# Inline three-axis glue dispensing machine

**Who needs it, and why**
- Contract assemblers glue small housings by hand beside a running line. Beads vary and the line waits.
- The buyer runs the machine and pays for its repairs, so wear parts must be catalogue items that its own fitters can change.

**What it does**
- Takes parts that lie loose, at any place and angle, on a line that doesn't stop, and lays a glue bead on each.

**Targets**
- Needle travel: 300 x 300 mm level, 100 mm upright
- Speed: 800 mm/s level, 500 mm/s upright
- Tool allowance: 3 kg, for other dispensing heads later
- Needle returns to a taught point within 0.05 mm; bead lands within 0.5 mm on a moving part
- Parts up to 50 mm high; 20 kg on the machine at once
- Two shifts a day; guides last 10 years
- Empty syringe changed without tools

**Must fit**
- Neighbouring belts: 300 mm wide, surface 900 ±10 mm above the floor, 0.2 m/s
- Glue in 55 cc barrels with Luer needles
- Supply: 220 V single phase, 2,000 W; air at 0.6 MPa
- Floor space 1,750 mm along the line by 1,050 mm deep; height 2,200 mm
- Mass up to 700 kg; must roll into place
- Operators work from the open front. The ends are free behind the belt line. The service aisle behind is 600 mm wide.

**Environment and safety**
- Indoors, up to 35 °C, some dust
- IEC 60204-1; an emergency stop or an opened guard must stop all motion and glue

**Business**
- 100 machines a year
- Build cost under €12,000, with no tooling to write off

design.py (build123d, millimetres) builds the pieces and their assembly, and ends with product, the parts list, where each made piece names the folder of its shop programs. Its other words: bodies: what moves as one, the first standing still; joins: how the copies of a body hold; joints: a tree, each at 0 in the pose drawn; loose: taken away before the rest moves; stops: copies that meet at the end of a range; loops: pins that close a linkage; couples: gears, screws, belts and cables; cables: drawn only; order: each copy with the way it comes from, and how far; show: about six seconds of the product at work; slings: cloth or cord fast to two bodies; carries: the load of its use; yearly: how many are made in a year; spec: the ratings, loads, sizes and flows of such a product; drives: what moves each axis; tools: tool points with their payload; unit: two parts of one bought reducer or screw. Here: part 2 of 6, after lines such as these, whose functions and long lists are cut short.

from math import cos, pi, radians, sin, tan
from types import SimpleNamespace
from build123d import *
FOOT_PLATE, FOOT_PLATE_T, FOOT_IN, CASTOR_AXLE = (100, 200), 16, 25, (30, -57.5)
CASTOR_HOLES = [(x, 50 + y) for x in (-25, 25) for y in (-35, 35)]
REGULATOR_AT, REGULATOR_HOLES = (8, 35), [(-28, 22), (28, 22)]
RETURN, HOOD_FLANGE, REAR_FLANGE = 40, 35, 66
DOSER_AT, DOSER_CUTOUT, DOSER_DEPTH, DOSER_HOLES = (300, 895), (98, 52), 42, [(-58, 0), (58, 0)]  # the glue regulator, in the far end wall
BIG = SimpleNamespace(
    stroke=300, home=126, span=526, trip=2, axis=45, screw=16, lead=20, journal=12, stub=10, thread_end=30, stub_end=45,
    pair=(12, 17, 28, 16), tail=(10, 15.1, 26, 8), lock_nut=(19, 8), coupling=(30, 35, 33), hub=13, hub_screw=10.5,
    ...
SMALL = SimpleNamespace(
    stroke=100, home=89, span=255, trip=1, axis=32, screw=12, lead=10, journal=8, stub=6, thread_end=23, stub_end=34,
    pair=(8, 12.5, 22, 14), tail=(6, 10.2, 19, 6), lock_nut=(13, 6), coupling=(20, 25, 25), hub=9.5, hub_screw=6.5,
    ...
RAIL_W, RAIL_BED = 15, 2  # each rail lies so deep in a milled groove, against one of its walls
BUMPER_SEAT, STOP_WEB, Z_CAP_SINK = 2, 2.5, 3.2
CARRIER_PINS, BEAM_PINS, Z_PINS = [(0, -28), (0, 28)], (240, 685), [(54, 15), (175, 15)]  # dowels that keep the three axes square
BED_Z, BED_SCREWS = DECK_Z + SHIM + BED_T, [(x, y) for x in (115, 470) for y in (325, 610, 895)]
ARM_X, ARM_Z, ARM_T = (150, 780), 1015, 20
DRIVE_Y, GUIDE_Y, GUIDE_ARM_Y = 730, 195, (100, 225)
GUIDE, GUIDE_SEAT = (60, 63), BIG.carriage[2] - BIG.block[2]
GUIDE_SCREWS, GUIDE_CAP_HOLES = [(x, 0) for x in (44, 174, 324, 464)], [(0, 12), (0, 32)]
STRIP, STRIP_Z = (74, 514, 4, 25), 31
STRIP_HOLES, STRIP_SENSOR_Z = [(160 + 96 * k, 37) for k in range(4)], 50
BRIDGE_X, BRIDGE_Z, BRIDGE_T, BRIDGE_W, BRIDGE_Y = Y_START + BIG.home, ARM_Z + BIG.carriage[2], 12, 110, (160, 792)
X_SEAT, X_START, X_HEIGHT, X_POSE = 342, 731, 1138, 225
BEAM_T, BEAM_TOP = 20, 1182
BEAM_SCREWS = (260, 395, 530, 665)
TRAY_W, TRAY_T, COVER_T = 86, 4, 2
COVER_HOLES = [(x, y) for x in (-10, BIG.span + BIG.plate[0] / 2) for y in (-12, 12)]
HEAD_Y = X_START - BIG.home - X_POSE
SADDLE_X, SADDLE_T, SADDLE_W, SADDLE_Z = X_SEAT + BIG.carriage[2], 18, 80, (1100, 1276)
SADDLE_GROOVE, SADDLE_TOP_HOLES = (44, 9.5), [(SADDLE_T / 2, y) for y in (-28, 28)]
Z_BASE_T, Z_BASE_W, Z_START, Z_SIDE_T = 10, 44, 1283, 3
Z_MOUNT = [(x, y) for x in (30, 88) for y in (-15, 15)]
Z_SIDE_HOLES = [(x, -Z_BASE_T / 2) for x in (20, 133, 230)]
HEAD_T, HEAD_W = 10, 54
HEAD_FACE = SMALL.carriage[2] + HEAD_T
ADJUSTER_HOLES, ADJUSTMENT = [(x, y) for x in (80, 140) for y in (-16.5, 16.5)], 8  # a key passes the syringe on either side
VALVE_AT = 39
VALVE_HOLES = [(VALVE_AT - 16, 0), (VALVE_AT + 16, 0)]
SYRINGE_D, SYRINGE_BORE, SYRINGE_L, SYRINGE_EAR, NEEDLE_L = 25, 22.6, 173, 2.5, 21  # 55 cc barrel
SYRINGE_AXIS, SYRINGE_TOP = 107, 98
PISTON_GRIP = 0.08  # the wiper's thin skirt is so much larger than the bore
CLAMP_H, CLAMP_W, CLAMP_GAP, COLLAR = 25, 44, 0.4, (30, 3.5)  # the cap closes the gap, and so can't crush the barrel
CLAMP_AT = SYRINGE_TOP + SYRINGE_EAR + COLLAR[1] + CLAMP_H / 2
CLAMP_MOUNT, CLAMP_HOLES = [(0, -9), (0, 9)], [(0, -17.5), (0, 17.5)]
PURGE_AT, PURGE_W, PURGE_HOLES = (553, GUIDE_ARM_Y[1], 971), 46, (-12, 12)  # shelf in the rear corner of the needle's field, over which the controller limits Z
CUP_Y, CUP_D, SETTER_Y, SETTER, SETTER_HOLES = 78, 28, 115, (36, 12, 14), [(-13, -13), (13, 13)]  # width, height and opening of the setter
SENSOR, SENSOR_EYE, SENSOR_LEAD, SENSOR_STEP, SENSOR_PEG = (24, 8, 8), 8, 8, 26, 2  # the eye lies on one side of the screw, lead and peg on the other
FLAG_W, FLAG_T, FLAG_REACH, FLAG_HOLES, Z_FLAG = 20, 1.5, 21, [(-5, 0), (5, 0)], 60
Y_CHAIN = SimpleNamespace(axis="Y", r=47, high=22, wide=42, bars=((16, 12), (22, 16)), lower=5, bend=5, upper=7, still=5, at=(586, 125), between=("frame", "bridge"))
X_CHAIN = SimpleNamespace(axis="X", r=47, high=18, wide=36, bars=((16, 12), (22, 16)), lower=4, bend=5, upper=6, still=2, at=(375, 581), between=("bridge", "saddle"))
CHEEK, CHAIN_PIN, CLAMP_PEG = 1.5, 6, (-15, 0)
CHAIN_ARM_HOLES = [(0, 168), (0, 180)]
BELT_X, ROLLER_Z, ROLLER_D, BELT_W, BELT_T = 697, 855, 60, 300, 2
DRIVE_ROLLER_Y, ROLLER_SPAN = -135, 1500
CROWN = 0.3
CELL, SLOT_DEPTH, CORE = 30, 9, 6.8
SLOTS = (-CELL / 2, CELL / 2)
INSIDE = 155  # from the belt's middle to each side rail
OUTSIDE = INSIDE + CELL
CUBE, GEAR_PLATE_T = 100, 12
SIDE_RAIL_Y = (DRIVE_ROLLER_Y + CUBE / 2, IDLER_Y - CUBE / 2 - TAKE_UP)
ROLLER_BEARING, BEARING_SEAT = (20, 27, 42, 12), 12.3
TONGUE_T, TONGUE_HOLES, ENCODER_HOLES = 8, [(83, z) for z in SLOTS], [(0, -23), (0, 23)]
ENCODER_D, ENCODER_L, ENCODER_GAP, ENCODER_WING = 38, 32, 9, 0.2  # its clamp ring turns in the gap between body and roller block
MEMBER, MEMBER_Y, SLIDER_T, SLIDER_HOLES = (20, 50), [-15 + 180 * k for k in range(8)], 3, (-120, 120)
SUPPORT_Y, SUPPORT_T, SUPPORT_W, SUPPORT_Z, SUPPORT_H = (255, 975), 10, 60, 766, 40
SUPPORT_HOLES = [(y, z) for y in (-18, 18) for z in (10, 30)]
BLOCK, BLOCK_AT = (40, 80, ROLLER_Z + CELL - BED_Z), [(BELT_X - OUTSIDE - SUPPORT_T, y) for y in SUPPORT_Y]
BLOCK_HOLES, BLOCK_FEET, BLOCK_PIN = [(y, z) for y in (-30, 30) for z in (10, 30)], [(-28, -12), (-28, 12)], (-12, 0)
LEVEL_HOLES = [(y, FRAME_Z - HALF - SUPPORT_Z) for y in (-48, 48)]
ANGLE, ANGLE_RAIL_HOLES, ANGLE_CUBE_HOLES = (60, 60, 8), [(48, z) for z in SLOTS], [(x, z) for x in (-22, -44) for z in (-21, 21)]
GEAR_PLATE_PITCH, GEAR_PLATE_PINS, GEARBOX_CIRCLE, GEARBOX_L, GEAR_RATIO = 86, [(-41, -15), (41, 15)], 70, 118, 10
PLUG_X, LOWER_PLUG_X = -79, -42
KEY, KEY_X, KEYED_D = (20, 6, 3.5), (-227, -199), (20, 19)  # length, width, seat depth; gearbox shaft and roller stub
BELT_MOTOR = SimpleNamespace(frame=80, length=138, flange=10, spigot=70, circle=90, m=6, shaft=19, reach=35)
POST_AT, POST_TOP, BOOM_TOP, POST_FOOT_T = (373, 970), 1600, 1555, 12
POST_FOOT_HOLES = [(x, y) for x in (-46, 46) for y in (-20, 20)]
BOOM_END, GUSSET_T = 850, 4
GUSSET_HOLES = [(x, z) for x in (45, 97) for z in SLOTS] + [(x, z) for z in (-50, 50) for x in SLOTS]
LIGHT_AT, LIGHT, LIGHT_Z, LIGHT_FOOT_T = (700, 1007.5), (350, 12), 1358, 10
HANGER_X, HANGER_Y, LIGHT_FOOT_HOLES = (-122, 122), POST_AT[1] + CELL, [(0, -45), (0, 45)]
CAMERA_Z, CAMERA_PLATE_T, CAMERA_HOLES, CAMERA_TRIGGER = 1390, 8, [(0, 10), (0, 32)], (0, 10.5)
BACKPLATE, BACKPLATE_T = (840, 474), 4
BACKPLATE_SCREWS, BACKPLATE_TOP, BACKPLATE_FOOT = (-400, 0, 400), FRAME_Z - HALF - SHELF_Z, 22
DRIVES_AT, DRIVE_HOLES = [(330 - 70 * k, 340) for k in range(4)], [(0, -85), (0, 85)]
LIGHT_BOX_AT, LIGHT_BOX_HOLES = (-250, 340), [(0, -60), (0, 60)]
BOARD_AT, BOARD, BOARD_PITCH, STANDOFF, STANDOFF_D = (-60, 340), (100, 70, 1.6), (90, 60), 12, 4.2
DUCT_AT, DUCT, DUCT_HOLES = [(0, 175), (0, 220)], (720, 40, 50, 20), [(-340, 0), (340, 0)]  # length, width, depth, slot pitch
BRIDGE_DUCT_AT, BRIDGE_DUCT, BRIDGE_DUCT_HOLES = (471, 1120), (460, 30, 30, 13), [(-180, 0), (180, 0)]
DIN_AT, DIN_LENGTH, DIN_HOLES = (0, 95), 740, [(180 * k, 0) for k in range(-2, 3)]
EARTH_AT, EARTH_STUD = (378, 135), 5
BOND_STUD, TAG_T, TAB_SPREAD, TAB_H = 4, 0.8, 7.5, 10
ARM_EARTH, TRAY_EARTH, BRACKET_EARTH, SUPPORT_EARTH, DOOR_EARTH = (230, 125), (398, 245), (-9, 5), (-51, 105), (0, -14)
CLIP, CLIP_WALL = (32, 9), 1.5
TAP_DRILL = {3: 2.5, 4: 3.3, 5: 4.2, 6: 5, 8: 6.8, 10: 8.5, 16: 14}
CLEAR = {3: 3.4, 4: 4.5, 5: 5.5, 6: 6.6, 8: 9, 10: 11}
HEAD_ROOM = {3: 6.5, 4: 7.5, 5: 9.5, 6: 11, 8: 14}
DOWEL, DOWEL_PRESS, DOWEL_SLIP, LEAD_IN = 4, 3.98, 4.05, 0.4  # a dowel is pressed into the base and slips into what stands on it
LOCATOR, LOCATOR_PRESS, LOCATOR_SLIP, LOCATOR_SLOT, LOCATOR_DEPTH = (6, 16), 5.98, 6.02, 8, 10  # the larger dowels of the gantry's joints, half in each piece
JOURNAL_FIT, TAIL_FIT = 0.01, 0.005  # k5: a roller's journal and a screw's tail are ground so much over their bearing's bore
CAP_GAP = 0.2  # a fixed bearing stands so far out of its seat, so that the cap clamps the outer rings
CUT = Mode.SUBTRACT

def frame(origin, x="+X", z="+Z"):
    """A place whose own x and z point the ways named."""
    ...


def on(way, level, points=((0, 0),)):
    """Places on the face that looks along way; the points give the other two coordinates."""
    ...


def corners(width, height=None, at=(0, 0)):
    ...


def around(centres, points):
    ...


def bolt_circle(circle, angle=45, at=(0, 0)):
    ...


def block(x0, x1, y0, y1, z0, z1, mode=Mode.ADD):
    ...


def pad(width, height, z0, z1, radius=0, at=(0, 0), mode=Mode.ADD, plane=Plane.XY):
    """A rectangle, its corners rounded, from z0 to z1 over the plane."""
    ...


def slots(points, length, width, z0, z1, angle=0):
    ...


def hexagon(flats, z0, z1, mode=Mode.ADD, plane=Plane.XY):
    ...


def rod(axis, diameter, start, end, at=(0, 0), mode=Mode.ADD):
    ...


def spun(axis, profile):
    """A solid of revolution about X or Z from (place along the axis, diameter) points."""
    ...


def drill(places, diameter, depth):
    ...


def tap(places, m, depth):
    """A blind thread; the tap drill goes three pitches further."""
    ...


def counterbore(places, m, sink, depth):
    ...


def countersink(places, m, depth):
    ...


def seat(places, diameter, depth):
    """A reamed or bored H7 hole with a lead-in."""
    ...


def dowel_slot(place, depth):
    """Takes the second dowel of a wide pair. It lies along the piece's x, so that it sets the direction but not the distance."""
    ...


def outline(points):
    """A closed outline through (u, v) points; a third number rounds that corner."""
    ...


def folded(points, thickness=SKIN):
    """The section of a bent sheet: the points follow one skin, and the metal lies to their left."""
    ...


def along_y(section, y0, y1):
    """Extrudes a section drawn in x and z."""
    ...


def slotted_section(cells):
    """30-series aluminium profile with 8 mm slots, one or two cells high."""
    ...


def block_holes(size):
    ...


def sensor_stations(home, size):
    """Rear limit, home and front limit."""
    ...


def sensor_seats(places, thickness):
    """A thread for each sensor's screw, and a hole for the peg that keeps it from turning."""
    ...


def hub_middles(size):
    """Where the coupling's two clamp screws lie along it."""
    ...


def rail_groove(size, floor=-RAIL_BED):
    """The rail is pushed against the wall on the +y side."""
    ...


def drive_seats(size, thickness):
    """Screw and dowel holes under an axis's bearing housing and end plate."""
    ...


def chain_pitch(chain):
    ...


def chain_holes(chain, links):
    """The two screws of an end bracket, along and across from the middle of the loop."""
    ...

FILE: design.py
def make_guide_beam():
    """The undriven side of the gantry, milled from solid bar. It is tightened last, with the bridge run from end to end, so that it follows the driven side."""
    wide, high = GUIDE
    with BuildPart() as part:
        block(0, BIG.span, -wide / 2, wide / 2, 0, high)
        block(0, BIG.span, 5 - wide / 2, wide / 2 - 5, GUIDE_SEAT + RAIL_BED, high, CUT)  # leaves a lip on either side of the guide blocks
        rail_groove(BIG, GUIDE_SEAT)
        tap(on("+Z", GUIDE_SEAT, BIG.rail_holes), 4, 10)
        tap(on("-Z", 0, GUIDE_SCREWS), 6, 12)
        tap(on("+X", BIG.span, GUIDE_CAP_HOLES), 5, 12)
        tap(on("-Y", -GUIDE[0] / 2, STRIP_HOLES), 4, 8)
    return part.part


def make_guide_cap():
    with BuildPart() as part:
        pad(GUIDE[0], GUIDE[1] + 2, 0, BIG.plate[0], 2, (0, GUIDE[1] / 2 + 1), plane=Plane.YZ)
        counterbore(on("+X", BIG.plate[0], GUIDE_CAP_HOLES), 5, 5.5, BIG.plate[0])
    return part.part


def make_sensor_strip():
    start, end, thick, high = STRIP
    with BuildPart() as part:
        block(start, end, -thick, 0, STRIP_Z, STRIP_Z + high)
        drill(on("+Y", 0, STRIP_HOLES), CLEAR[4], thick)
        sensor_seats(on("-Y", -thick, [(x, STRIP_SENSOR_Z) for x in sensor_stations(BIG.home, BIG)]), thick)
    return part.part


def make_purge_bracket():
    """Hangs on the guide arm's edge, and holds the purge cup and the needle setter; z = 0 is its shelf"""
    screws = ARM_Z - ARM_T / 2 - PURGE_AT[2]
    section = folded([(0, screws + 8), (0, -TRAY_T, 2 * TRAY_T), (SETTER_Y + SETTER[0] / 2 + 2, -TRAY_T)], TRAY_T)
    with BuildPart() as part:
        extrude(Plane.YZ * section, amount=PURGE_W / 2, both=True)
        drill(on("-Y", 0, [(x, screws) for x in PURGE_HOLES]), CLEAR[5], TRAY_T)
        drill(on("+Z", 0, [(0, CUP_Y)]), CUP_D, TRAY_T)
        drill(on("+Z", 0, [(0, SETTER_Y)]), SETTER[2], TRAY_T)
        drill(on("+Z", 0, around([(0, SETTER_Y)], SETTER_HOLES)), 3, TRAY_T)
    return part.part


# ================================================================ gantry: bridge (X)
def make_bridge_plate():
    with BuildPart() as part:
        block(-BRIDGE_W / 2, BRIDGE_W / 2, *BRIDGE_Y, 0, BRIDGE_T)
        counterbore(on("+Z", BRIDGE_T, around([(0, DRIVE_Y)], BIG.top_holes)), 6, 6.2, BRIDGE_T)
        counterbore(on("+Z", BRIDGE_T, around([(0, GUIDE_Y)], block_holes(BIG))), 5, 6.2, BRIDGE_T)
        drill(on("+Z", BRIDGE_T, [(X_SEAT - BEAM_T / 2 - BRIDGE_X, y) for y in BEAM_SCREWS]), CLEAR[6], BRIDGE_T)
        seat(on("+Z", BRIDGE_T, [(X_SEAT - BEAM_T / 2 - BRIDGE_X, y) for y in BEAM_PINS]), LOCATOR_PRESS, BRIDGE_T)
        seat(on("+Z", BRIDGE_T, around([(0, DRIVE_Y)], CARRIER_PINS)), LOCATOR_SLIP, BRIDGE_T)
        drill(on("+Z", BRIDGE_T, CHAIN_ARM_HOLES), 5, BRIDGE_T)
        tap(on("-Y", BRIDGE_Y[0], around([(0, BRIDGE_T / 2)], FLAG_HOLES)), 3, 7)
    return part.part


def x_sensor_seats():
    """Under the chain tray, turned end for end, with their eyes looking away from the beam."""
    return [frame((SENSOR[1] / 2, X_START - x - 2 * SENSOR_EYE, 0), "+Y", "-Z") for x in sensor_stations(BIG.home, BIG)]


def make_bridge_beam():
    edge_holes = [(X_START - y, -BEAM_T / 2) for y in BEAM_SCREWS]
    top, bottom = X_HEIGHT - BEAM_TOP, X_HEIGHT - BRIDGE_Z - BRIDGE_T
    with BuildPart() as part:
        block(-BIG.housing[0], BIG.span + BIG.plate[0], top, bottom, -BEAM_T, 0)
        drive_seats(BIG, BEAM_T)
        rail_groove(BIG)
        tap(on("+Z", -RAIL_BED, BIG.rail_holes), 4, 10)
        tap(on("+Y", bottom, edge_holes), 6, 15)
        guide_side, drive_side = on("+Y", bottom, [(X_START - y, -BEAM_T / 2) for y in BEAM_PINS])
        seat([drive_side], LOCATOR_SLIP, LOCATOR_DEPTH)
        dowel_slot(guide_side, LOCATOR_DEPTH)
        tap(on("-Y", top, edge_holes), 4, 8)
        drill(on("+Z", 0, [(X_START - place.position.Y + SENSOR_LEAD, top + SENSOR[2] / 2) for place in x_sensor_seats()]), CLEAR[4], BEAM_T)  # ways for the sensors' leads
        tap(on("-Z", -BEAM_T, around([(X_START - BRIDGE_DUCT_AT[0], X_HEIGHT - BRIDGE_DUCT_AT[1])], BRIDGE_DUCT_HOLES)), 4, 8)
    return part.part


def make_cover_strip():
    start, end = -20, BIG.span + BIG.plate[0]
    with BuildPart() as part:
        pad(end - start, 40, 0, COVER_T, 2, ((start + end) / 2, 0))
        drill(on("-Z", 0, COVER_HOLES), CLEAR[4], COVER_T)
    return part.part


def x_chain_holes(links):
    return [(X_CHAIN.at[0] + across, X_CHAIN.at[1] + along) for along, across in chain_holes(X_CHAIN, links)]


def make_chain_tray():
    start = X_START - BIG.span - BIG.plate[0]
    with BuildPart() as part:
        pad(TRAY_W, X_START - start, 0, TRAY_T, 2, (TRAY_W / 2 - BEAM_T, (start + X_START) / 2))
        sensor_seats(x_sensor_seats(), TRAY_T)
        drill(on("+Z", TRAY_T, [(-BEAM_T / 2, y) for y in BEAM_SCREWS]), CLEAR[4], TRAY_T)
        drill(on("+Z", TRAY_T, around([(-X_SEAT, 0)], [*x_chain_holes(X_CHAIN.lower), TRAY_EARTH])), 4, TRAY_T)
    return part.part


def make_chain_arm():
    """Takes the moving end of the Y chain along with the bridge."""
    with BuildPart() as part:
        block(-20, 20, Y_CHAIN.at[1] - Y_CHAIN.wide / 2, CHAIN_ARM_HOLES[1][1] + 7, 0, BRIDGE_T)
        drill(on("+Z", BRIDGE_T, CHAIN_ARM_HOLES), CLEAR[5], BRIDGE_T)
        drill(on("+Z", BRIDGE_T, around([(Y_CHAIN.at[0] - BRIDGE_X, Y_CHAIN.at[1])], chain_holes(Y_CHAIN, Y_CHAIN.upper))), 4, BRIDGE_T)
    return part.part


# ================================================================ gantry: saddle, Z slide and head
def make_saddle():
    """Straddles the cover strip and carries the Z slide; z is measured from the X screw."""
    low, high = (z - X_HEIGHT for z in SADDLE_Z)
    with BuildPart() as part:
        block(0, SADDLE_T, -SADDLE_W / 2, SADDLE_W / 2, low, high)
        pad(SADDLE_W, SADDLE_GROOVE[0], 0, SADDLE_GROOVE[1], mode=CUT, plane=Plane.YZ)
        counterbore(on("+X", SADDLE_T, BIG.top_holes), 6, 8, SADDLE_T)
        drill(on("+X", SADDLE_T, [(y, Z_START - X_HEIGHT - x) for x, y in Z_MOUNT]), CLEAR[5], SADDLE_T)
        seat(on("+X", SADDLE_T, CARRIER_PINS), LOCATOR_SLIP, SADDLE_T)
        seat(on("+X", SADDLE_T, [(y, Z_START - X_HEIGHT - x) for x, y in Z_PINS]), LOCATOR_PRESS, SADDLE_T)
        tap(on("+Z", high, SADDLE_TOP_HOLES), 4, 8)
    return part.part


def make_chain_bracket():
    back = X_CHAIN.at[0] - X_CHAIN.wide / 2 - SADDLE_X
    with BuildPart() as part:
        pad(SADDLE_T - back, 70, 0, TRAY_T, 3, ((SADDLE_T + back) / 2, 0))
        drill(on("+Z", TRAY_T, SADDLE_TOP_HOLES), CLEAR[4], TRAY_T)
        drill(on("+Z", TRAY_T, [*around([(-SADDLE_X, -HEAD_Y)], x_chain_holes(X_CHAIN.upper)), BRACKET_EARTH]), 4, TRAY_T)
    return part.part


def make_z_base():
    with BuildPart() as part:
        block(-SMALL.housing[0], SMALL.span + SMALL.plate[0], -Z_BASE_W / 2, Z_BASE_W / 2, -Z_BASE_T, 0)
        drive_seats(SMALL, Z_BASE_T)
        rail_groove(SMALL)
        drill(on("+Z", 0, SMALL.rail_holes), 3, Z_BASE_T)
        seat(on("+Z", 0, Z_PINS), LOCATOR_SLIP, Z_BASE_T)
        drill(on("+Z", 0, Z_MOUNT), 5, Z_BASE_T)
        tap(on("+Y", Z_BASE_W / 2, Z_SIDE_HOLES) + on("-Y", -Z_BASE_W / 2, Z_SIDE_HOLES), 3, 7)
    return part.part


def z_sensor_holes():
    return [(x, 36) for x in sensor_stations(Z_FLAG, SMALL)]


def make_z_side_cover():
    with BuildPart() as part:
        block(0.5, SMALL.span + SMALL.plate[0], 0, Z_SIDE_T, -Z_BASE_T, SMALL.plate[2])
        drill(on("-Y", 0, Z_SIDE_HOLES), CLEAR[3], Z_SIDE_T)
        sensor_seats(on("-Y", 0, z_sensor_holes()), Z_SIDE_T)
    return part.part


def make_head_plate():
    with BuildPart() as part:
        pad(136, HEAD_W, -HEAD_T, 0, 3, (82, 0))
        counterbore(on("+Z", 0, around([(SMALL.home, 0)], SMALL.top_holes)), 5, 5.5, HEAD_T)
        drill(on("+Z", 0, ADJUSTER_HOLES), 5, HEAD_T)
        drill(on("+Z", 0, VALVE_HOLES), 3, HEAD_T)
        tap(on("-Y", -HEAD_W / 2, around([(Z_FLAG, -HEAD_T / 2)], FLAG_HOLES)), 3, 7)
    return part.part


def make_adjuster_plate():
    """Its slots raise the needle; it is drawn at its lowest."""
    with BuildPart() as part:
        pad(118, CLAMP_W, 0, HEAD_T, 3, (130, 0))
        slots(around([(ADJUSTMENT / 2, 0)], ADJUSTER_HOLES), ADJUSTMENT + CLEAR[5], CLEAR[5], 0, HEAD_T)
        counterbore(on("-Z", 0, around([(CLAMP_AT, 0)], CLAMP_MOUNT)), 5, 5.5, HEAD_T)
    return part.part


def make_syringe_clamp():
    """The barrel's ears rest on its collar, so that each new barrel comes to the same height; the adapter's hooks pass round it."""
    back = HEAD_FACE + HEAD_T - SYRINGE_AXIS
    with BuildPart() as part:
        block(-CLAMP_H / 2, CLAMP_H / 2, -CLAMP_W / 2, CLAMP_W / 2, back, 0)
        rod("X", COLLAR[0], -CLAMP_H / 2 - COLLAR[1], 0)
        split(bisect_by=Plane.XY.offset(-CLAMP_GAP / 2), keep=Keep.BOTTOM)
        drill(on("+X", CLAMP_H / 2), SYRINGE_D, CLAMP_H + COLLAR[1])
        tap(on("-Z", back, CLAMP_MOUNT), 5, 10)
        tap(on("+Z", -CLAMP_GAP / 2, CLAMP_HOLES), 4, 10)
    return part.part


def make_clamp_cap():
    with BuildPart() as part:
        block(-CLAMP_H / 2, CLAMP_H / 2, -CLAMP_W / 2, CLAMP_W / 2, CLAMP_GAP / 2, 17)
        drill(on("+X", CLAMP_H / 2), SYRINGE_D, CLAMP_H)
        drill(on("+Z", 17, CLAMP_HOLES), CLEAR[4], 17)
    return part.part


# ================================================================ conveyor
def make_side_rail():
    with BuildPart() as part:
        along_y(slotted_section(2), *SIDE_RAIL_Y)
        drill(on("+X", CELL / 2, [(y, z) for y in MEMBER_Y for z in SLOTS]), CLEAR[4], CELL)
    return part.part


def make_cross_member():
    top = CELL - SLIDER_T
    with BuildPart() as part:
        block(-INSIDE, INSIDE, -MEMBER[0] / 2, MEMBER[0] / 2, top - MEMBER[1], top)
        tap(on("+X", INSIDE, [(0, z) for z in SLOTS]) + on("-X", -INSIDE, [(0, z) for z in SLOTS]), 4, 11)
        tap(on("+Z", top, [(x, 0) for x in SLIDER_HOLES]), 3, 8)
    return part.part


def slider_holes():
    return [(x, y) for x in SLIDER_HOLES for y in MEMBER_Y]


def make_slider_bed():
    with BuildPart() as part:
        pad(2 * INSIDE - 2, SIDE_RAIL_Y[1] - SIDE_RAIL_Y[0], -SLIDER_T, 0, 3, (0, sum(SIDE_RAIL_Y) / 2))
        countersink(on("+Z", 0, slider_holes()), 3, SLIDER_T)
    return part.part


def make_roller_block():
    """x points to the side rail and z away from the belt; the tongue lies on the rail's outer face."""
    thick = CELL + TONGUE_T
    with BuildPart() as part:
        rod("Z", 2 * CELL, 0, thick)
        block(0, CUBE, -CELL, CELL, 0, thick)
        block(CUBE / 2, CUBE, -CELL, CELL, 0, CELL, CUT)
        seat(on("-Z", 0), ROLLER_BEARING[2], BEARING_SEAT)
        drill(on("-Z", 0), 36, BEARING_SEAT + 2)
        drill(on("-Z", 0), 13.5, thick)
        slots(TONGUE_HOLES, 20, CLEAR[6], CELL, thick)
        tap(on("+Z", thick, ENCODER_HOLES), 3, 8)
        tap(on("+X", CUBE / 2, [(0, CELL / 2)]), 6, 20)  # jack screw
    return part.part


def roller_half():
    """From the crowned barrel's middle to the end of a bearing journal."""
    face, width = INSIDE - 3, ROLLER_BEARING[3]
    edge = ROLLER_D - 2 * CROWN
    return [(face / 2, ROLLER_D), (face - 1, edge), (face, edge - 2), (face, 25), (INSIDE, 25), (INSIDE, ROLLER_JOURNAL), (INSIDE + width - 0.5, ROLLER_JOURNAL), (INSIDE + width, ROLLER_BEARING[0] - 1)]


def roller_profile(stub, reach):
    """The whole outline, from the stub at the rear to the front journal."""
    rear = [*roller_half(), (INSIDE + ROLLER_BEARING[3], stub), (reach - 0.5, stub), (reach, stub - 1)]
    return list(dict.fromkeys([(-x, d) for x, d in rear[::-1]] + roller_half()))


ROLLER_JOURNAL = ROLLER_BEARING[0] + JOURNAL_FIT
DRIVE_ROLLER, IDLER_ROLLER = roller_profile(KEYED_D[1], 211), roller_profile(12, 211)


def make_drive_roller():
    with BuildPart() as part:
        spun("X", [(DRIVE_ROLLER[0][0], 0), *DRIVE_ROLLER, (DRIVE_ROLLER[-1][0], 0)])
        slots([(KEY_X[1], 0)], KEY[0], KEY[1], KEYED_D[1] / 2 - KEY[2], KEYED_D[1])
    return part.part


def make_idler_roller():
    with BuildPart() as part:
        spun("X", [(IDLER_ROLLER[0][0], 0), *IDLER_ROLLER, (IDLER_ROLLER[-1][0], 0)])
    return part.part


def plug_seats():
    return on("+Z", CUBE / 2, [(PLUG_X, 0)]) + on("-Y", -CUBE / 2, [(PLUG_X, 0)]) + on("-Z", -CUBE / 2, [(LOWER_PLUG_X, 0)])


def make_coupling_housing():
    back = GEAR_PLATE_T - CUBE
    with BuildPart() as part:
        pad(CUBE, CUBE, back, 0, plane=Plane.YZ)
        seat(on("+X", 0), ROLLER_BEARING[2], BEARING_SEAT)
        drill(on("+X", 0), 36, -back)
        drill(on("-X", back), 48, 58)
        tap(on("-X", back, corners(GEAR_PLATE_PITCH)), 6, 15)
        seat(on("-X", back, GEAR_PLATE_PINS), DOWEL_SLIP, 9)
        tap(on("+Y", CUBE / 2, around([(-CELL, 0)], ANGLE_CUBE_HOLES)), 6, 14)
        drill(plug_seats(), 8, 10)  # plugged ways to the coupling's set screws
        drill(plug_seats(), TAP_DRILL[8], CUBE / 2)
    return part.part


def make_gearbox_plate():
    with BuildPart() as part:
        pad(CUBE, CUBE, 0, GEAR_PLATE_T, plane=Plane.YZ)
        drill(on("-X", 0), 44, GEAR_PLATE_T)
        seat(on("-X", 0), 60, 3.5)
        counterbore(on("+X", GEAR_PLATE_T, bolt_circle(GEARBOX_CIRCLE)), 6, 6.2, GEAR_PLATE_T)
        drill(on("-X", 0, corners(GEAR_PLATE_PITCH)), CLEAR[6], GEAR_PLATE_T)
        seat(on("-X", 0, GEAR_PLATE_PINS), DOWEL_PRESS, GEAR_PLATE_T)
    return part.part


def make_housing_angle():
    short, long, wall = ANGLE
    with BuildPart() as part:
        block(0, long, 0, wall, -CELL, CELL)
        block(0, wall, 0, short, -CELL, CELL)
        drill(on("-Y", 0, ANGLE_RAIL_HOLES), CLEAR[6], wall)
        drill(on("-X", 0, [(-x, z) for x, z in ANGLE_CUBE_HOLES]), CLEAR[6], wall)
    return part.part


def support_rail_holes():
    return [(0, ROLLER_Z - SUPPORT_Z + z) for z in SLOTS]


def support_plate(width):
    """x = 0 lies against the side rail."""
    high = ROLLER_Z + CELL - SUPPORT_Z
    pad(width, high, 0, SUPPORT_T, 3, (0, high / 2), plane=Plane.YZ)
    counterbore(on("+X", SUPPORT_T, SUPPORT_HOLES + support_rail_holes()), 6, 6.2, SUPPORT_T)


def make_front_support():
    with BuildPart() as part:
        support_plate(SUPPORT_W)
    return part.part


def make_rear_support():
    with BuildPart() as part:
        support_plate(2 * SUPPORT_W)
        drill(on("+X", SUPPORT_T, around([(0, BED_Z - SUPPORT_Z)], BLOCK_HOLES) + LEVEL_HOLES), 6, SUPPORT_T)
        drill(on("+X", SUPPORT_T, [SUPPORT_EARTH]), 4, SUPPORT_T)
    return part.part


def make_support_block():
    """Foot, top and front are milled square; its top is set flush with the side rail's, which puts the belt parallel to the bed"""
    deep, wide, high = BLOCK
    with BuildPart() as part:
        block(-deep, 0, -wide / 2, wide / 2, 0, high)
        counterbore(on("+Z", high, BLOCK_FEET), 8, 8.5, high)
        counterbore(on("-X", -deep, BLOCK_HOLES), 6, 8, deep)
        seat(on("-Z", 0, [BLOCK_PIN]), LOCATOR_PRESS, LOCATOR_DEPTH)
    return part.part


def make_support_bar():
    with BuildPart() as part:
        pad(2 * OUTSIDE, SUPPORT_W, 0, SUPPORT_H)
        tap(on("+X", OUTSIDE, SUPPORT_HOLES) + on("-X", -OUTSIDE, SUPPORT_HOLES), 6, 14)
    return part.part


# ================================================================ camera frame and electrics
POST_H, BOOM_L, HANGER_H = POST_TOP - BED_Z - POST_FOOT_T, BOOM_END - POST_AT[0] - CELL, BOOM_TOP - LIGHT_Z - LIGHT_FOOT_T


def make_camera_post():
    with BuildPart() as part:
        extrude(slotted_section(2), amount=POST_H)
        drill(on("-Z", 0, [(0, y) for y in SLOTS]), 8, 20)
    return part.part


def make_post_foot():
    with BuildPart() as part:
        pad(120, 70, 0, POST_FOOT_T, 6)
        drill(on("-Z", 0, POST_FOOT_HOLES), CLEAR[8], POST_FOOT_T)
        countersink(on("-Z", 0, [(x, 0) for x in SLOTS]), 8, POST_FOOT_T)
    return part.part


def make_camera_boom():
    with BuildPart() as part:
        extrude(Plane.YZ * slotted_section(2), amount=BOOM_L)
    return part.part


def make_gusset():
    """One on each side of the joint of post and boom."""
    half = [(-CELL, POST_TOP - BOOM_TOP + CELL), (CELL, POST_TOP - BOOM_TOP + CELL), (115, CELL)]
    side = outline([(x, -z, 2) for x, z in half] + [(x, z, 2) for x, z in half[::-1]])
    with BuildPart() as part:
        along_y(side, -GUSSET_T, 0)
        drill(on("+Y", 0, GUSSET_HOLES), CLEAR[6], GUSSET_T)
    return part.part


def make_light_hanger():
    with BuildPart() as part:
        extrude(slotted_section(1), amount=HANGER_H)
        drill(on("-Z", 0), 8, 20)
        drill(on("+Y", CELL / 2, [(0, HANGER_H - CELL + z) for z in SLOTS]), CLEAR[6], CELL)
    return part.part


def make_light_foot():
    with BuildPart() as part:
        pad(70, 120, 0, LIGHT_FOOT_T, 5)
        drill(on("-Z", 0, LIGHT_FOOT_HOLES), CLEAR[5], LIGHT_FOOT_T)
        countersink(on("-Z", 0), 8, LIGHT_FOOT_T)
    return part.part


def make_camera_plate():
    """Lies in x and y with y upward; its slots set the working distance."""
    high = BOOM_TOP - CAMERA_Z
    with BuildPart() as part:
        pad(CELL, high, 0, CAMERA_PLATE_T, 4, (0, high / 2))
        slots([(0, high - CELL + z) for z in SLOTS], 16, CLEAR[6], 0, CAMERA_PLATE_T, 90)
        drill(on("-Z", 0, CAMERA_HOLES), CLEAR[3], CAMERA_PLATE_T)
    return part.part


def backplate_holes():
    return around(DRIVES_AT, DRIVE_HOLES) + around([LIGHT_BOX_AT], LIGHT_BOX_HOLES) + around(DUCT_AT, DUCT_HOLES)


def make_backplate():
    """Lies in x and y with y upward; the gear stands on z = 0"""
    wide, high = BACKPLATE
    section = folded([(0, HOOD_FLANGE), (0, -BACKPLATE_T, 2 * BACKPLATE_T), (high, -BACKPLATE_T)], BACKPLATE_T)
    with BuildPart() as part:
        extrude(Plane.YZ * section, amount=wide / 2, both=True)
        drill(on("+Z", 0, [(x, BACKPLATE_TOP) for x in BACKPLATE_SCREWS]), 7.5, BACKPLATE_T)
        drill(on("-Y", 0, [(x, BACKPLATE_FOOT) for x in BACKPLATE_SCREWS[::2]]), 7.5, BACKPLATE_T)
        drill(on("+Z", 0, backplate_holes() + around([DIN_AT], DIN_HOLES)), 4, BACKPLATE_T)
        drill(on("+Z", 0, corners(*BOARD_PITCH, BOARD_AT)), STANDOFF_D, BACKPLATE_T)
        drill(on("+Z", 0, [EARTH_AT]), EARTH_STUD, BACKPLATE_T)
    return part.part


def make_interface_board():
    """Switches the glue valve, the Z brake and the tower's lamps and buzzer"""
    with BuildPart() as part:
        pad(BOARD[0], BOARD[1], 0, BOARD[2])
        drill(on("-Z", 0, corners(*BOARD_PITCH)), 3.2, BOARD[2])
    return part.part


# ================================================================ bought: fasteners and bearings
def shank(m, length):
    tip = min(0.12 * m, 0.6)
    return [(-length, 0), (-length, m - 2 * tip), (tip - length, m)]


def make_cap_screw(m, length):
    head, key = {3: (5.5, 2.5), 4: (7, 3), 5: (8.5, 4), 6: (10, 5), 8: (13, 6)}[m]
    with BuildPart() as part:
        spun("Z", [*shank(m, length), (0, m), (0, head), (0.9 * m, head), (m, 0.9 * head), (m, 0)])
        hexagon(key, 0.45 * m, m, CUT)
    return part.part


def make_button_screw(m, length):
    head, key = {3: (5.7, 2), 4: (7.6, 2.5), 5: (9.5, 3), 6: (10.5, 4)}[m]
    with BuildPart() as part:
        spun("Z", [*shank(m, length), (0, m), (0, head), (0.08 * m, head), (0.22 * m, 0.9 * head), (0.55 * m, 0.5 * head), (0.55 * m, 0)])
        hexagon(key, 0.2 * m, m, CUT)
    return part.part


def make_flat_screw(m, length):
    with BuildPart() as part:
        spun("Z", [*shank(m, length), (-0.62 * m, m), (0, 2.24 * m), (0, 0)])
        hexagon({3: 2, 6: 4, 8: 5}[m], -0.4 * m, 0, CUT)
    return part.part


def make_jack_screw():
    with BuildPart() as part:
        spun("Z", [*shank(6, 25), (0, 6), (0, 0)])
        hexagon(10, 0, 4)
    return part.part


def make_thumb_screw():
    with BuildPart() as part:
        spun("Z", [*shank(4, 25), (0, 4), (0, 15.2), (0.4, 16), (3.1, 16), (3.5, 15.2), (3.5, 0)])
        drill([Rot(Z=15 * k) * Pos(8.2, 0, 3.5) for k in range(24)], 1.2, 3.5)  # knurl
    return part.part


def make_plug_screw():
    with BuildPart() as part:
        spun("Z", [*shank(8, 8), (0, 8), (0, 0)])
        hexagon(4, -3.9, 0, CUT)
    return part.part


def make_pivot_screw(shoulder):
    """Shoulder screw; z = 0 is the shoulder's end, which seats on the frame."""
    with BuildPart() as part:
        spun("Z", [*shank(6, 9), (0, 6), (0, 8), (shoulder, 8), (shoulder, 12), (shoulder + 5, 12), (shoulder + 5, 0)])
        hexagon(4, shoulder + 2, shoulder + 5, CUT)
    return part.part


def make_nut(m, flats, high):
    with BuildPart() as part:
        hexagon(flats, 0, high)
        drill(on("-Z", 0), m, high)
    return part.part


def make_insert_nut():
    """M4, with a nylon locking ring."""
    with BuildPart() as part:
        hexagon(7, 0, 3.2)
        spun("Z", [(3.2, 0), (3.2, 6.6), (5, 5.6), (5, 0)])
        drill(on("-Z", 0), 4, 5)
    return part.part


def make_ring(bore, outside, high):
    """A washer, a spacer or one ring of a bearing."""
    with BuildPart() as part:
        rod("Z", outside, 0, high)
        drill(on("-Z", 0), bore, high)
    return part.part


def make_pin(diameter, length):
    with BuildPart() as part:
        rod("Z", diameter, 0, length)
        chamfer(part.edges().filter_by(GeomType.CIRCLE), 0.4)
    return part.part


def make_locator():
    with BuildPart() as part:
        rod("Z", LOCATOR[0], 0, LOCATOR[1])
        chamfer(part.edges().filter_by(GeomType.CIRCLE), 0.6)
    return part.part


def make_weld_stud():
    with BuildPart() as part:
        spun("Z", [(0, 0), (0, 5.5), (0.8, 5.5), (0.8, 4), (11.6, 4), (12, 3.2), (12, 0)])
    return part.part


def make_t_nut():
    """z = 0 is the profile's face, and the slot runs along x."""
    half = [(3.9, -0.7), (3.9, -2.2), (7.75, -2.2), (7.75, -5), (5.75, -7)]
    with BuildPart() as part:
        extrude(Plane.YZ * outline([(-u, v) for u, v in half] + half[::-1]), amount=7, both=True)
        drill(on("+Z", 0), 6, 7)
    return part.part


def make_key():
    with BuildPart() as part:
        with BuildSketch():
            SlotOverall(KEY[0], KEY[1])
        extrude(amount=KEY[1])
    return part.part


def make_earth_tag():
    with BuildPart() as part:
        pad(2 * TAB_SPREAD + TAG_T, 6.3, 0, TAB_H)
        pad(2 * TAB_SPREAD - TAG_T, 6.3, TAG_T, TAB_H, mode=CUT)
        rod("Z", 9, 0, TAG_T)
        drill(on("-Z", 0), 4.3, TAG_T)
    return part.part


def make_cable_clip():
    """The cables pass along x."""
    middle = (0, CLIP_WALL + CLIP[1] / 2)
    with BuildPart() as part:
        pad(CLIP[0] + 2 * CLIP_WALL, CLIP[1] + 2 * CLIP_WALL, -10, 10, 1, middle, plane=Plane.YZ)
        pad(*CLIP, -10, 10, 0.5, middle, CUT, Plane.YZ)
    return part.part


def make_tie_mount():
    with BuildPart() as part:
        pad(20, 20, 0, 1.5, 2)
        pad(9, 9, 1.5, 5, 1)
        pad(9, 5, 1.5, 3.5, mode=CUT)
    return part.part


def make_grommet(hole, wall):
    with BuildPart() as part:
        spun("Z", [(1.5, hole - 5), (1.5, hole + 4), (0, hole + 4), (0, hole), (-wall, hole), (-wall, hole + 2), (-wall - 1.5, hole + 2), (-wall - 1.5, hole - 5)])
    return part.part


# ================================================================ bought: axis parts
def make_guide_rail(size):
    start, long, high = size.rail
    with BuildPart() as part:
        block(start, start + long, -RAIL_W / 2, RAIL_W / 2, 0, high)
        for side in (-1, 1):
            block(start, start + long, side * 6, side * RAIL_W / 2, high - 5, high - 2.5, CUT)  # ball tracks
        drill(on("+Z", high, size.rail_holes), CLEAR[size.rail_m], high)
        drill(on("+Z", high, size.rail_holes), HEAD_ROOM[size.rail_m], size.rail_sink)
    return part.part


def make_guide_block(size):
    long, wide, high = size.block
    rail, play = size.rail[2], 0.03
    with BuildPart() as part:
        pad(long, min(wide, 34) - 1, 4, high - 0.5)  # end caps with wipers
        pad(0.68 * long, wide, max(4, high - 11), high)
        pad(long, 12 + 2 * play, 0, rail + play, mode=CUT)
        pad(long, RAIL_W + 2 * play, rail - 2.5 - play, rail + play, mode=CUT)
        pad(long, RAIL_W + 2 * play, 0, rail - 5 + play, mode=CUT)
        drill(on("+Z", high, corners(*size.block_pitch)), size.block_m, size.block_sink + 0.5)
    return part.part


def make_ball_screw(size):
    """The ends come machined: bearing journal, lock nut thread, coupling stub and tail journal. The ball track is drawn plain"""
    tail, collar, end = size.tail[0] + TAIL_FIT, size.tail[0] + 3, size.span + BUMPER_SEAT
    with BuildPart() as part:
        spun("X", [(-size.stub_end, 0), (-size.stub_end, size.stub - 1), (0.5 - size.stub_end, size.stub), (-size.thread_end, size.stub),
                   (-size.thread_end, size.journal), (CAP_GAP, size.journal), (CAP_GAP, size.screw), (end - 1, size.screw), (end - 1, collar), (end, collar),
                   (end, tail), (end + size.tail[3], tail), (end + size.tail[3] + 0.5, tail - 1), (end + size.tail[3] + 0.5, 0)])
    return part.part


def make_ball_nut(size):
    across, flats, thick = size.flange
    with BuildPart() as part:
        rod("X", across, -thick, 0)
        pad(across, flats, -thick, 0, mode=Mode.INTERSECT, plane=Plane.YZ)
        rod("X", size.nut[0] - 0.04, 0, size.nut[1])
        drill(on("-X", -thick), size.screw + 0.1, thick + size.nut[1])
        drill(on("-X", -thick, bolt_circle(size.nut_circle) + [(side * size.nut_circle / 2, 0) for side in (-1, 1)]), CLEAR[size.nut_m], thick)  # DIN 69051 hole pattern 1
    return part.part


def make_lock_nut(size):
    flats, high = size.lock_nut
    with BuildPart() as part:
        rod("Z", size.pair[1] - 0.5, 0, 1)
        hexagon(flats, 1, high)
        drill(on("-Z", 0), size.journal, high)
    return part.part

def make_coupling(size):
    """Backlash-free disc coupling with two slit clamp hubs; their screws are drawn as sockets in them"""
    across, long, _ = size.coupling
    screws = [(-size.hub_screw, z) for z in hub_middles(size)]
    with BuildPart() as part:
        spun("Z", [(0, size.stub), (0, across), (size.hub, across), (size.hub, across - 4), (long - size.hub, across - 4), (long - size.hub, across),
                   (long, across), (long, size.motor.shaft), (long / 2, size.motor.shaft), (long / 2, size.stub)])
        for z in (0, long - size.hub + 1):
            block(-0.4, 0.4, -across / 2, 0, z, z + size.hub - 1, CUT)
        drill(on("-X", -across / 2, screws), size.access - 1, across / 2 - 4)
        drill(on("-X", -4, screws), across / 10, 2)
    return part.part


def motor_sockets(motor):
    """The mouths of the power and the encoder plug, which look along -y."""
    return [(0, -motor.frame / 2 - 10, z - motor.length) for z in (38, 12)]


def make_servo_stator(motor):
    """The flange face is z = 0, and the shaft points up."""
    notch = motor.frame - motor.circle * cos(radians(45)) + 2 * motor.m
    with BuildPart() as part:
        pad(motor.frame, motor.frame, -motor.length, 0, 3)
        chamfer(part.faces().sort_by(Axis.Z)[0].edges(), 2)
        for corner in corners(motor.frame):
            pad(notch, notch, -motor.length, -motor.flange, motor.m, corner, CUT)
        with BuildSketch(Plane.XY.offset(-motor.flange - 3), Plane.XY.offset(25 - motor.length)):  # seams of the front shield and the encoder cover
            Rectangle(motor.frame, motor.frame)
            Rectangle(motor.frame - 1.2, motor.frame - 1.2, mode=CUT)
        extrude(amount=0.8, mode=CUT)
        rod("Z", motor.spigot - 0.04, 0, 3)
        for x, y, z in motor_sockets(motor):
            block(-8, 8, y, y + 11, z - 7, z + 7)
        drill(on("+Z", 0, bolt_circle(motor.circle)), CLEAR[motor.m], motor.flange)
        drill(on("+Z", 3), motor.shaft + 0.1, 0.75 * motor.length)
        drill(on("+Z", -12), 0.55 * motor.frame + 1, 0.45 * motor.length + 0.2)
    return part.part


def make_servo_rotor(motor):
    with BuildPart() as part:
        rod("Z", motor.shaft, 4 - 0.75 * motor.length, motor.reach)
        chamfer(part.edges().sort_by(Axis.Z)[-1], 0.5)
        rod("Z", 0.55 * motor.frame, -12.1 - 0.45 * motor.length, -12.1)
    return part.part


def make_bumper(size):
    bore, outside, long = size.bumper
    return make_ring(bore, outside - 0.1, long)


def make_axis_sensor():
    with BuildPart() as part:
        pad(SENSOR[0], SENSOR[1], 0, SENSOR[2], 1)
        drill(on("+Z", SENSOR[2]), CLEAR[3], SENSOR[2])
        drill(on("+Z", SENSOR[2]), 6, 3.5)
        drill(on("+Y", SENSOR[1] / 2, [(SENSOR_EYE, SENSOR[2] / 2)]), 5, 0.1)  # the eye
        rod("Z", SENSOR_PEG - 0.1, -2, 0, (-SENSOR_LEAD, 0))
    return part.part


def make_bellows(length, pleats=15):
    """Pleated hood over the Y screw, open underneath."""
    with BuildPart() as part:
        for wall, floor, mode in ((0, 2, Mode.ADD), (1.5, 1, CUT)):
            folds = []
            for k in range(2 * pleats + 1):
                half, top = (40, 75) if k % 2 else (32, 67)
                section = outline([(wall - half, floor), (half - wall, floor), (half - wall, top - wall), (wall - half, top - wall)])
                folds.append((Plane.YZ.offset(k * length / (2 * pleats)) * section).face())
            loft(folds, ruled=True, mode=mode)
    return part.part


def cheeks(chain, inner):
    """The planes of a link's two side plates."""
    reach = chain.wide / 2 - inner * (CHEEK + 0.1)
    return Plane.XZ.offset(reach - CHEEK), Plane.XZ.offset(-reach)


def make_chain_link(chain, inner):
    """Runs from its first pivot along x; an inner link's pins turn in the outer links' eyes."""
    pitch, half = chain_pitch(chain), chain.high / 2 - 0.5
    pivots = [(0, 0), (pitch, 0)]
    with BuildPart() as part:
        with BuildSketch(*cheeks(chain, inner)):
            with Locations((pitch / 2, 0)):
                SlotCenterToCenter(pitch, 2 * half)
        extrude(amount=CHEEK)
        if inner:
            with BuildSketch(Plane.XZ.offset(chain.wide / 2 - CHEEK), Plane.XZ.offset(CHEEK - chain.wide / 2)):
                with Locations(pivots):
                    Circle(CHAIN_PIN / 2)
            extrude(amount=CHEEK, both=True)
            pad(6, chain.wide - 2 * CHEEK - 1, 0.2, 1.2, at=(pitch / 2, 0))  # a shelf keeps the 24 V leads from the motor cables and hoses
        else:
            drill(on("+Y", chain.wide / 2, pivots), CHAIN_PIN + 0.2, chain.wide)
        for bar, side in zip(chain.bars[inner], (-1, 1)):
            pad(bar, chain.wide - 2 * CHEEK - inner, *sorted((side * half, side * (half - CHEEK))), at=(pitch / 2, 0))
    return part.part


def make_chain_end(chain):
    """The bracket at either end; its foot points to -x."""
    floor = -chain.high / 2
    with BuildPart() as part:
        with BuildSketch(*cheeks(chain, False)):
            with Locations((-5, 0)):
                SlotCenterToCenter(10, chain.high)
            with Locations(CLAMP_PEG):
                Circle(1.5, mode=CUT)
            Circle(CHAIN_PIN / 2 + 0.1, mode=CUT)
        extrude(amount=CHEEK)
        block(-30, floor + 2, -chain.wide / 2, chain.wide / 2, floor, floor + 2)
        drill(on("-Z", floor, chain_holes(chain, 0)), CLEAR[4], 2)
    return part.part


def make_cable_clamp(chain):
    """Strain relief; its pegs sit in the end bracket's side plates."""
    with BuildPart() as part:
        pad(chain.wide - 2 * CHEEK, chain.high, -17.5, -13, 1, (0, 2), plane=Plane.YZ)
        rod("Y", 3, -chain.wide / 2, chain.wide / 2, CLAMP_PEG)
        pad(chain.wide - 8, 15, -17.5, -13, 1, (0, 0.6), CUT, Plane.YZ)
    return part.part


# ================================================================ bought: glue and air
def make_syringe():
    """The mouth is at x = 0, and the Luer tip points to +x."""
    barrel = SYRINGE_L - 16
    with BuildPart() as part:
        spun("X", [(0, SYRINGE_BORE), (0, SYRINGE_D), (barrel, SYRINGE_D), (barrel + 8, 8), (barrel + 8, 4), (SYRINGE_L, 4), (SYRINGE_L, 2), (barrel + 7, 2), (barrel - 1, SYRINGE_BORE)])
        pad(45, 28, 0, SYRINGE_EAR, 10, plane=Plane.YZ)
        drill(on("-X", 0), SYRINGE_BORE, SYRINGE_EAR)
    return part.part


def make_syringe_piston():
    """Rides on the glue of a full barrel, and passes both pressure and suck-back on to it."""
    skirt = SYRINGE_BORE + PISTON_GRIP
    with BuildPart() as part:
        spun("X", [(18, skirt - 1.2), (18, skirt), (32, skirt), (40, 2), (40, 0), (38.5, 0), (31, skirt - 1.2)])
    return part.part


def make_syringe_adapter():
    """A quarter turn hooks it under the barrel's ears, which carry the air's thrust."""
    with BuildPart() as part:
        pad(54, 28, -8, 5, 8, plane=Plane.YZ)
        rod("X", 47, 0, 2.6, mode=CUT)
        pad(32, 28, 0, 5, mode=CUT, plane=Plane.YZ)
        rod("X", SYRINGE_BORE, 0, 10)
        rod("X", 9, -18, -8)
        drill(on("-X", -18), 2.5, 28)
    return part.part


def make_needle():
    with BuildPart() as part:
        spun("X", [(-7, 4), (-7, 7.5), (-5, 7.5), (-5, 6), (4, 5.5), (8, 2.5), (8, 1.3), (NEEDLE_L, 1.3), (NEEDLE_L, 0.85), (3, 0.85), (0, 2), (0, 4)])
    return part.part


def make_glue_valve():
    with BuildPart() as part:
        pad(48, 16, 0, 18, 2, (VALVE_AT, 0))
        rod("Z", 9, 18, 22, (VALVE_AT, 0))
        drill(on("+Z", 18, VALVE_HOLES), CLEAR[3], 18)
    return part.part


def make_glue_regulator():
    """Gauge, pressure knob and suck-back knob stand outside the wall, and the ports are at its back."""
    with BuildPart() as part:
        pad(130, 64, 0, 3, 4)
        pad(DOSER_CUTOUT[0] - 2, DOSER_CUTOUT[1] - 2, -DOSER_DEPTH, 0, 4)
        for x, across, high in ((-28, 42, 14), (14, 30, 28), (41, 12, 16)):
            rod("Z", across, 3, high, (x, 0))
        drill(on("+Z", 3, DOSER_HOLES), CLEAR[4], 3)
    return part.part


def make_purge_cup():
    with BuildPart() as part:
        spun("Z", [(-20, 0), (-20, CUP_D - 4), (0, CUP_D - 0.4), (0, CUP_D + 4), (1, CUP_D + 4), (1, CUP_D - 2), (-19, CUP_D - 5.6), (-19, 0)])
    return part.part


def make_needle_setter():
    """Two light beams cross in its opening, and find the tip in X, Y and Z."""
    wide, high, opening = SETTER
    with BuildPart() as part:
        pad(wide, wide, 0, high, 2)
        drill(on("+Z", high), opening, high)
        drill(on("+Z", high, SETTER_HOLES), CLEAR[3], high)
    return part.part


def make_filter_regulator():
    """The ports lie along x; the bracket stands on y = 40."""
    with BuildPart() as part:
        pad(40, 40, -22, 14, 6)
        rod("Z", 28, 14, 24)
        spun("Z", [(24, 0), (24, 32), (58, 30), (60, 26), (60, 0)])
        rod("Y", 14, -26, -20, (0, -6))
        rod("Y", 42, -42, -26, (0, -6))
        drill(on("-Y", -42, [(0, -6)]), 36, 2)
        block(-16, 16, 20, 40, 8, 14)
        block(-34, 34, 38, 40, 8, 14)
        for x, z in REGULATOR_HOLES:
            block(x - 6, x + 6, 38, 40, 14, z + 6)
        drill(on("+Y", 40, REGULATOR_HOLES), CLEAR[4], 2)
        drill(on("+X", 20) + on("-X", -20), 13.2, 9)  # G1/4
        drill(on("+X", 20), 6, 40)
    return part.part


def make_filter_bowl():
    with BuildPart() as part:
        spun("Z", [(-22, 34), (-58, 32), (-68, 22), (-70, 12), (-70, 0), (-66, 0), (-57, 28), (-22, 30)])
    return part.part


def make_drain_cock():
    with BuildPart() as part:
        spun("Z", [(-70, 0), (-70, 12), (-74, 12), (-74, 8), (-77, 8), (-77, 13), (-90, 13), (-90, 0)])
    return part.part


def make_gauge_dial():
    with BuildPart() as part:
        rod("Z", 36, 0, 1)
        with BuildSketch(Plane.XY.offset(1)):
            with PolarLocations(14.5, 11, -45, 297):
                Rectangle(4, 0.7)
        extrude(amount=-0.3, mode=CUT)
        with BuildSketch(Plane.XY.offset(1)):
            Polygon((-3, -5), (10, 10), (-5, -3), align=None)
        extrude(amount=0.6)
    return part.part


def make_slide_valve():
    with BuildPart() as part:
        spun("Z", [(-8, 6), (-8, 13.2), (0, 13.2), (0, 18), (14, 18), (14, 27), (22, 27), (23, 25), (45, 25), (46, 27), (54, 27), (54, 18), (62, 18), (62, 13.2), (53, 13.2), (53, 6)])
    return part.part


def make_air_fitting():
    with BuildPart() as part:
        rod("Z", 13.2, -8, 0)
        hexagon(17, 0, 7)
        rod("Z", 14, 7, 14)
        drill(on("+Z", 14), 6, 22)
    return part.part


def make_air_elbow():
    with BuildPart() as part:
        rod("Z", 13.2, -8, 19)
        hexagon(17, 0, 5)
        rod("X", 15, 0, 20, (0, 13))
        with Locations((0, 0, 13)):
            Sphere(7.8)
        drill(on("-Z", -8), 5, 22)
        drill(on("+X", 20, [(0, 13)]), 8, 23)
    return part.part


def make_hand_valve():
    with BuildPart() as part:
        spun("Z", [(-28, 8), (-28, 15), (-15, 16), (-13, 22), (13, 22), (15, 16), (28, 15), (28, 8)])
        rod("Y", 16, -24, -8)
        block(-14, 14, -31, -24, -4, 4)
    return part.part


# ================================================================ bought: conveyor
def make_belt():
    with BuildPart() as part:
        with BuildSketch(Plane.YZ):
            SlotCenterToCenter(ROLLER_SPAN, ROLLER_D + 2 * BELT_T)
            SlotCenterToCenter(ROLLER_SPAN, ROLLER_D, mode=CUT)
        extrude(amount=BELT_W / 2, both=True)
    return part.part


def make_gearbox_front():
    """The gearbox's output face is z = 0."""
    with BuildPart() as part:
        spun("Z", [(-27, 40.2), (-27, 80), (-1, 80), (0, 78), (0, 59.96), (3, 59.96), (3, 20.1), (-20, 20.1), (-20, 40.2)])
        drill(on("+Z", 0, bolt_circle(GEARBOX_CIRCLE)), 6, 12)
    return part.part


def make_gearbox_rear():
    with BuildPart() as part:
        spun("Z", [(-GEARBOX_L, 0), (-GEARBOX_L, 114), (12 - GEARBOX_L, 114), (28 - GEARBOX_L, 72), (28 - GEARBOX_L, 0)])  # a cone blends the square flange into the neck
        pad(BELT_MOTOR.frame, BELT_MOTOR.frame, -GEARBOX_L, 0, 5, mode=Mode.INTERSECT)
        spun("Z", [(28 - GEARBOX_L, 0), (28 - GEARBOX_L, 72), (-62, 72), (-58, 80), (-55, 80), (-55, 0)])
        drill(on("-Z", -GEARBOX_L), BELT_MOTOR.spigot, 4)
        drill(on("-Z", -GEARBOX_L), 34.1, GEARBOX_L)
        drill(on("-Z", -75.1), 44.1, 10.2)
        drill(on("-Z", -GEARBOX_L, bolt_circle(BELT_MOTOR.circle)), 6, 12)
        drill(on("-X", -BELT_MOTOR.frame / 2, [(0, 14 - GEARBOX_L)]), 9, 24)  # key way to the input clamp
    return part.part


def make_gearbox_output():
    with BuildPart() as part:
        spun("Z", [(-54, 0), (-54, 40), (-20.1, 40), (-20.1, 20), (39.5, 20), (40, 19), (40, 0)])
        with BuildSketch(Plane.ZX.offset(10)):
            with Locations((KEY_X[0] + INSIDE + CUBE, 0)):
                SlotOverall(KEY[0], KEY[1])
        extrude(amount=-KEY[2], mode=CUT)
    return part.part


def make_gearbox_input():
    with BuildPart() as part:
        rod("Z", 34, 6 - GEARBOX_L, -54.2)
        rod("Z", 44, -75, -65)
        drill(on("-Z", -GEARBOX_L), BELT_MOTOR.shaft, BELT_MOTOR.reach + 2)
    return part.part


def make_roller_coupling():
    with BuildPart() as part:
        spun("Z", [(0, 20), (0, 40), (21, 40), (21, 37), (31, 37), (31, 40), (52, 40), (52, 19), (27.5, 19), (27.5, 14), (24.5, 14), (24.5, 20)])
        block(-KEY[1] / 2, KEY[1] / 2, 0, 12.8, 0, 52, CUT)
    return part.part


def make_encoder_body():
    """Rides on its hub. The two thin wings of its stator coupling keep it from turning, and give to the roller's end play and run-out."""
    with BuildPart() as part:
        pad(12, 54, 0, ENCODER_WING, 3)
        pad(12, ENCODER_D, 0, ENCODER_GAP)
        pad(12, ENCODER_D - 2 * ENCODER_WING, 0, ENCODER_GAP - ENCODER_WING, mode=CUT)
        rod("Z", 20, ENCODER_GAP, ENCODER_GAP + 1)
        rod("Z", ENCODER_D, ENCODER_GAP + 1, ENCODER_GAP + ENCODER_L)
        drill(on("-Z", 0), 18.1, 26)
        drill(on("-Z", 19.9), 30.2, 2.2)
        slots(ENCODER_HOLES, 5, CLEAR[3], 0, ENCODER_WING)  # they take up the skew at which the belt tracks
    return part.part


def make_encoder_hub():
    with BuildPart() as part:
        spun("Z", [(1.5, 12), (1.5, 28), (7.5, 28), (7.5, 18), (20, 18), (20, 30), (22, 30), (22, 0), (19, 0), (19, 12)])
        drill(on("+X", 14, [(10, ENCODER_GAP / 2)]), 4.5, 10)  # the way to the clamp ring's screw
    return part.part


def make_part_sensor():
    with BuildPart() as part:
        pad(44, 20, 0, 4, 2, (10, 0))
        pad(12, 20, 4, 24, 2, (24, 0))
        drill(on("+Z", 4), CLEAR[6], 4)
    return part.part


def make_keyboard():
    with BuildPart() as part:
        pad(130, 350, 0, 12, 6)
        with BuildSketch(Plane.XY.offset(12)):
            with GridLocations(19, 19, 6, 17):
                Rectangle(15, 15)
        extrude(amount=4)
    return part.part


def make_mouse():
    with BuildPart() as part:
        for z, shift, long, wide in ((0, 0, 52, 29), (10, 0, 54, 31), (22, -6, 42, 25), (30, -12, 18, 11)):
            with BuildSketch(Plane.XY.offset(z)):
                with Locations((shift, 0)):
                    Ellipse(long, wide)
        loft()
    return part.part


# ================================================================ bought: cabinet fittings
def make_levelling_foot():
    with BuildPart() as part:
        spun("Z", [(6, 0), (6, 80), (12, 80), (16, 72), (27, 30), (30, 26), (30, 16), (149, 16), (150, 14), (150, 0)])
        hexagon(24, 30, 44)
    return part.part


def make_castor_fork():
    """The plate's top is z = 0; the wheel trails along x."""
    with BuildPart() as part:
        pad(70, 90, -4, 0, 8)
        rod("Z", 58, -18, -4)
        cheek = outline([(-22, -17), (20, -68, 6), (42, -68, 8), (24, -17)])
        along_y(cheek, 18, 21)
        along_y(cheek, -21, -18)
        rod("Y", 12, -24, 24, CASTOR_AXLE)
        drill(on("+Z", 0, around([(0, -50)], CASTOR_HOLES)), CLEAR[8], 4)
    return part.part


def make_castor_wheel():
    with BuildPart() as part:
        rod("Y", 75, -17.8, 17.8, CASTOR_AXLE)
        fillet(part.edges().filter_by(GeomType.CIRCLE), 7)
        drill(on("+Y", 18, [CASTOR_AXLE]), 12.1, 36)
    return part.part
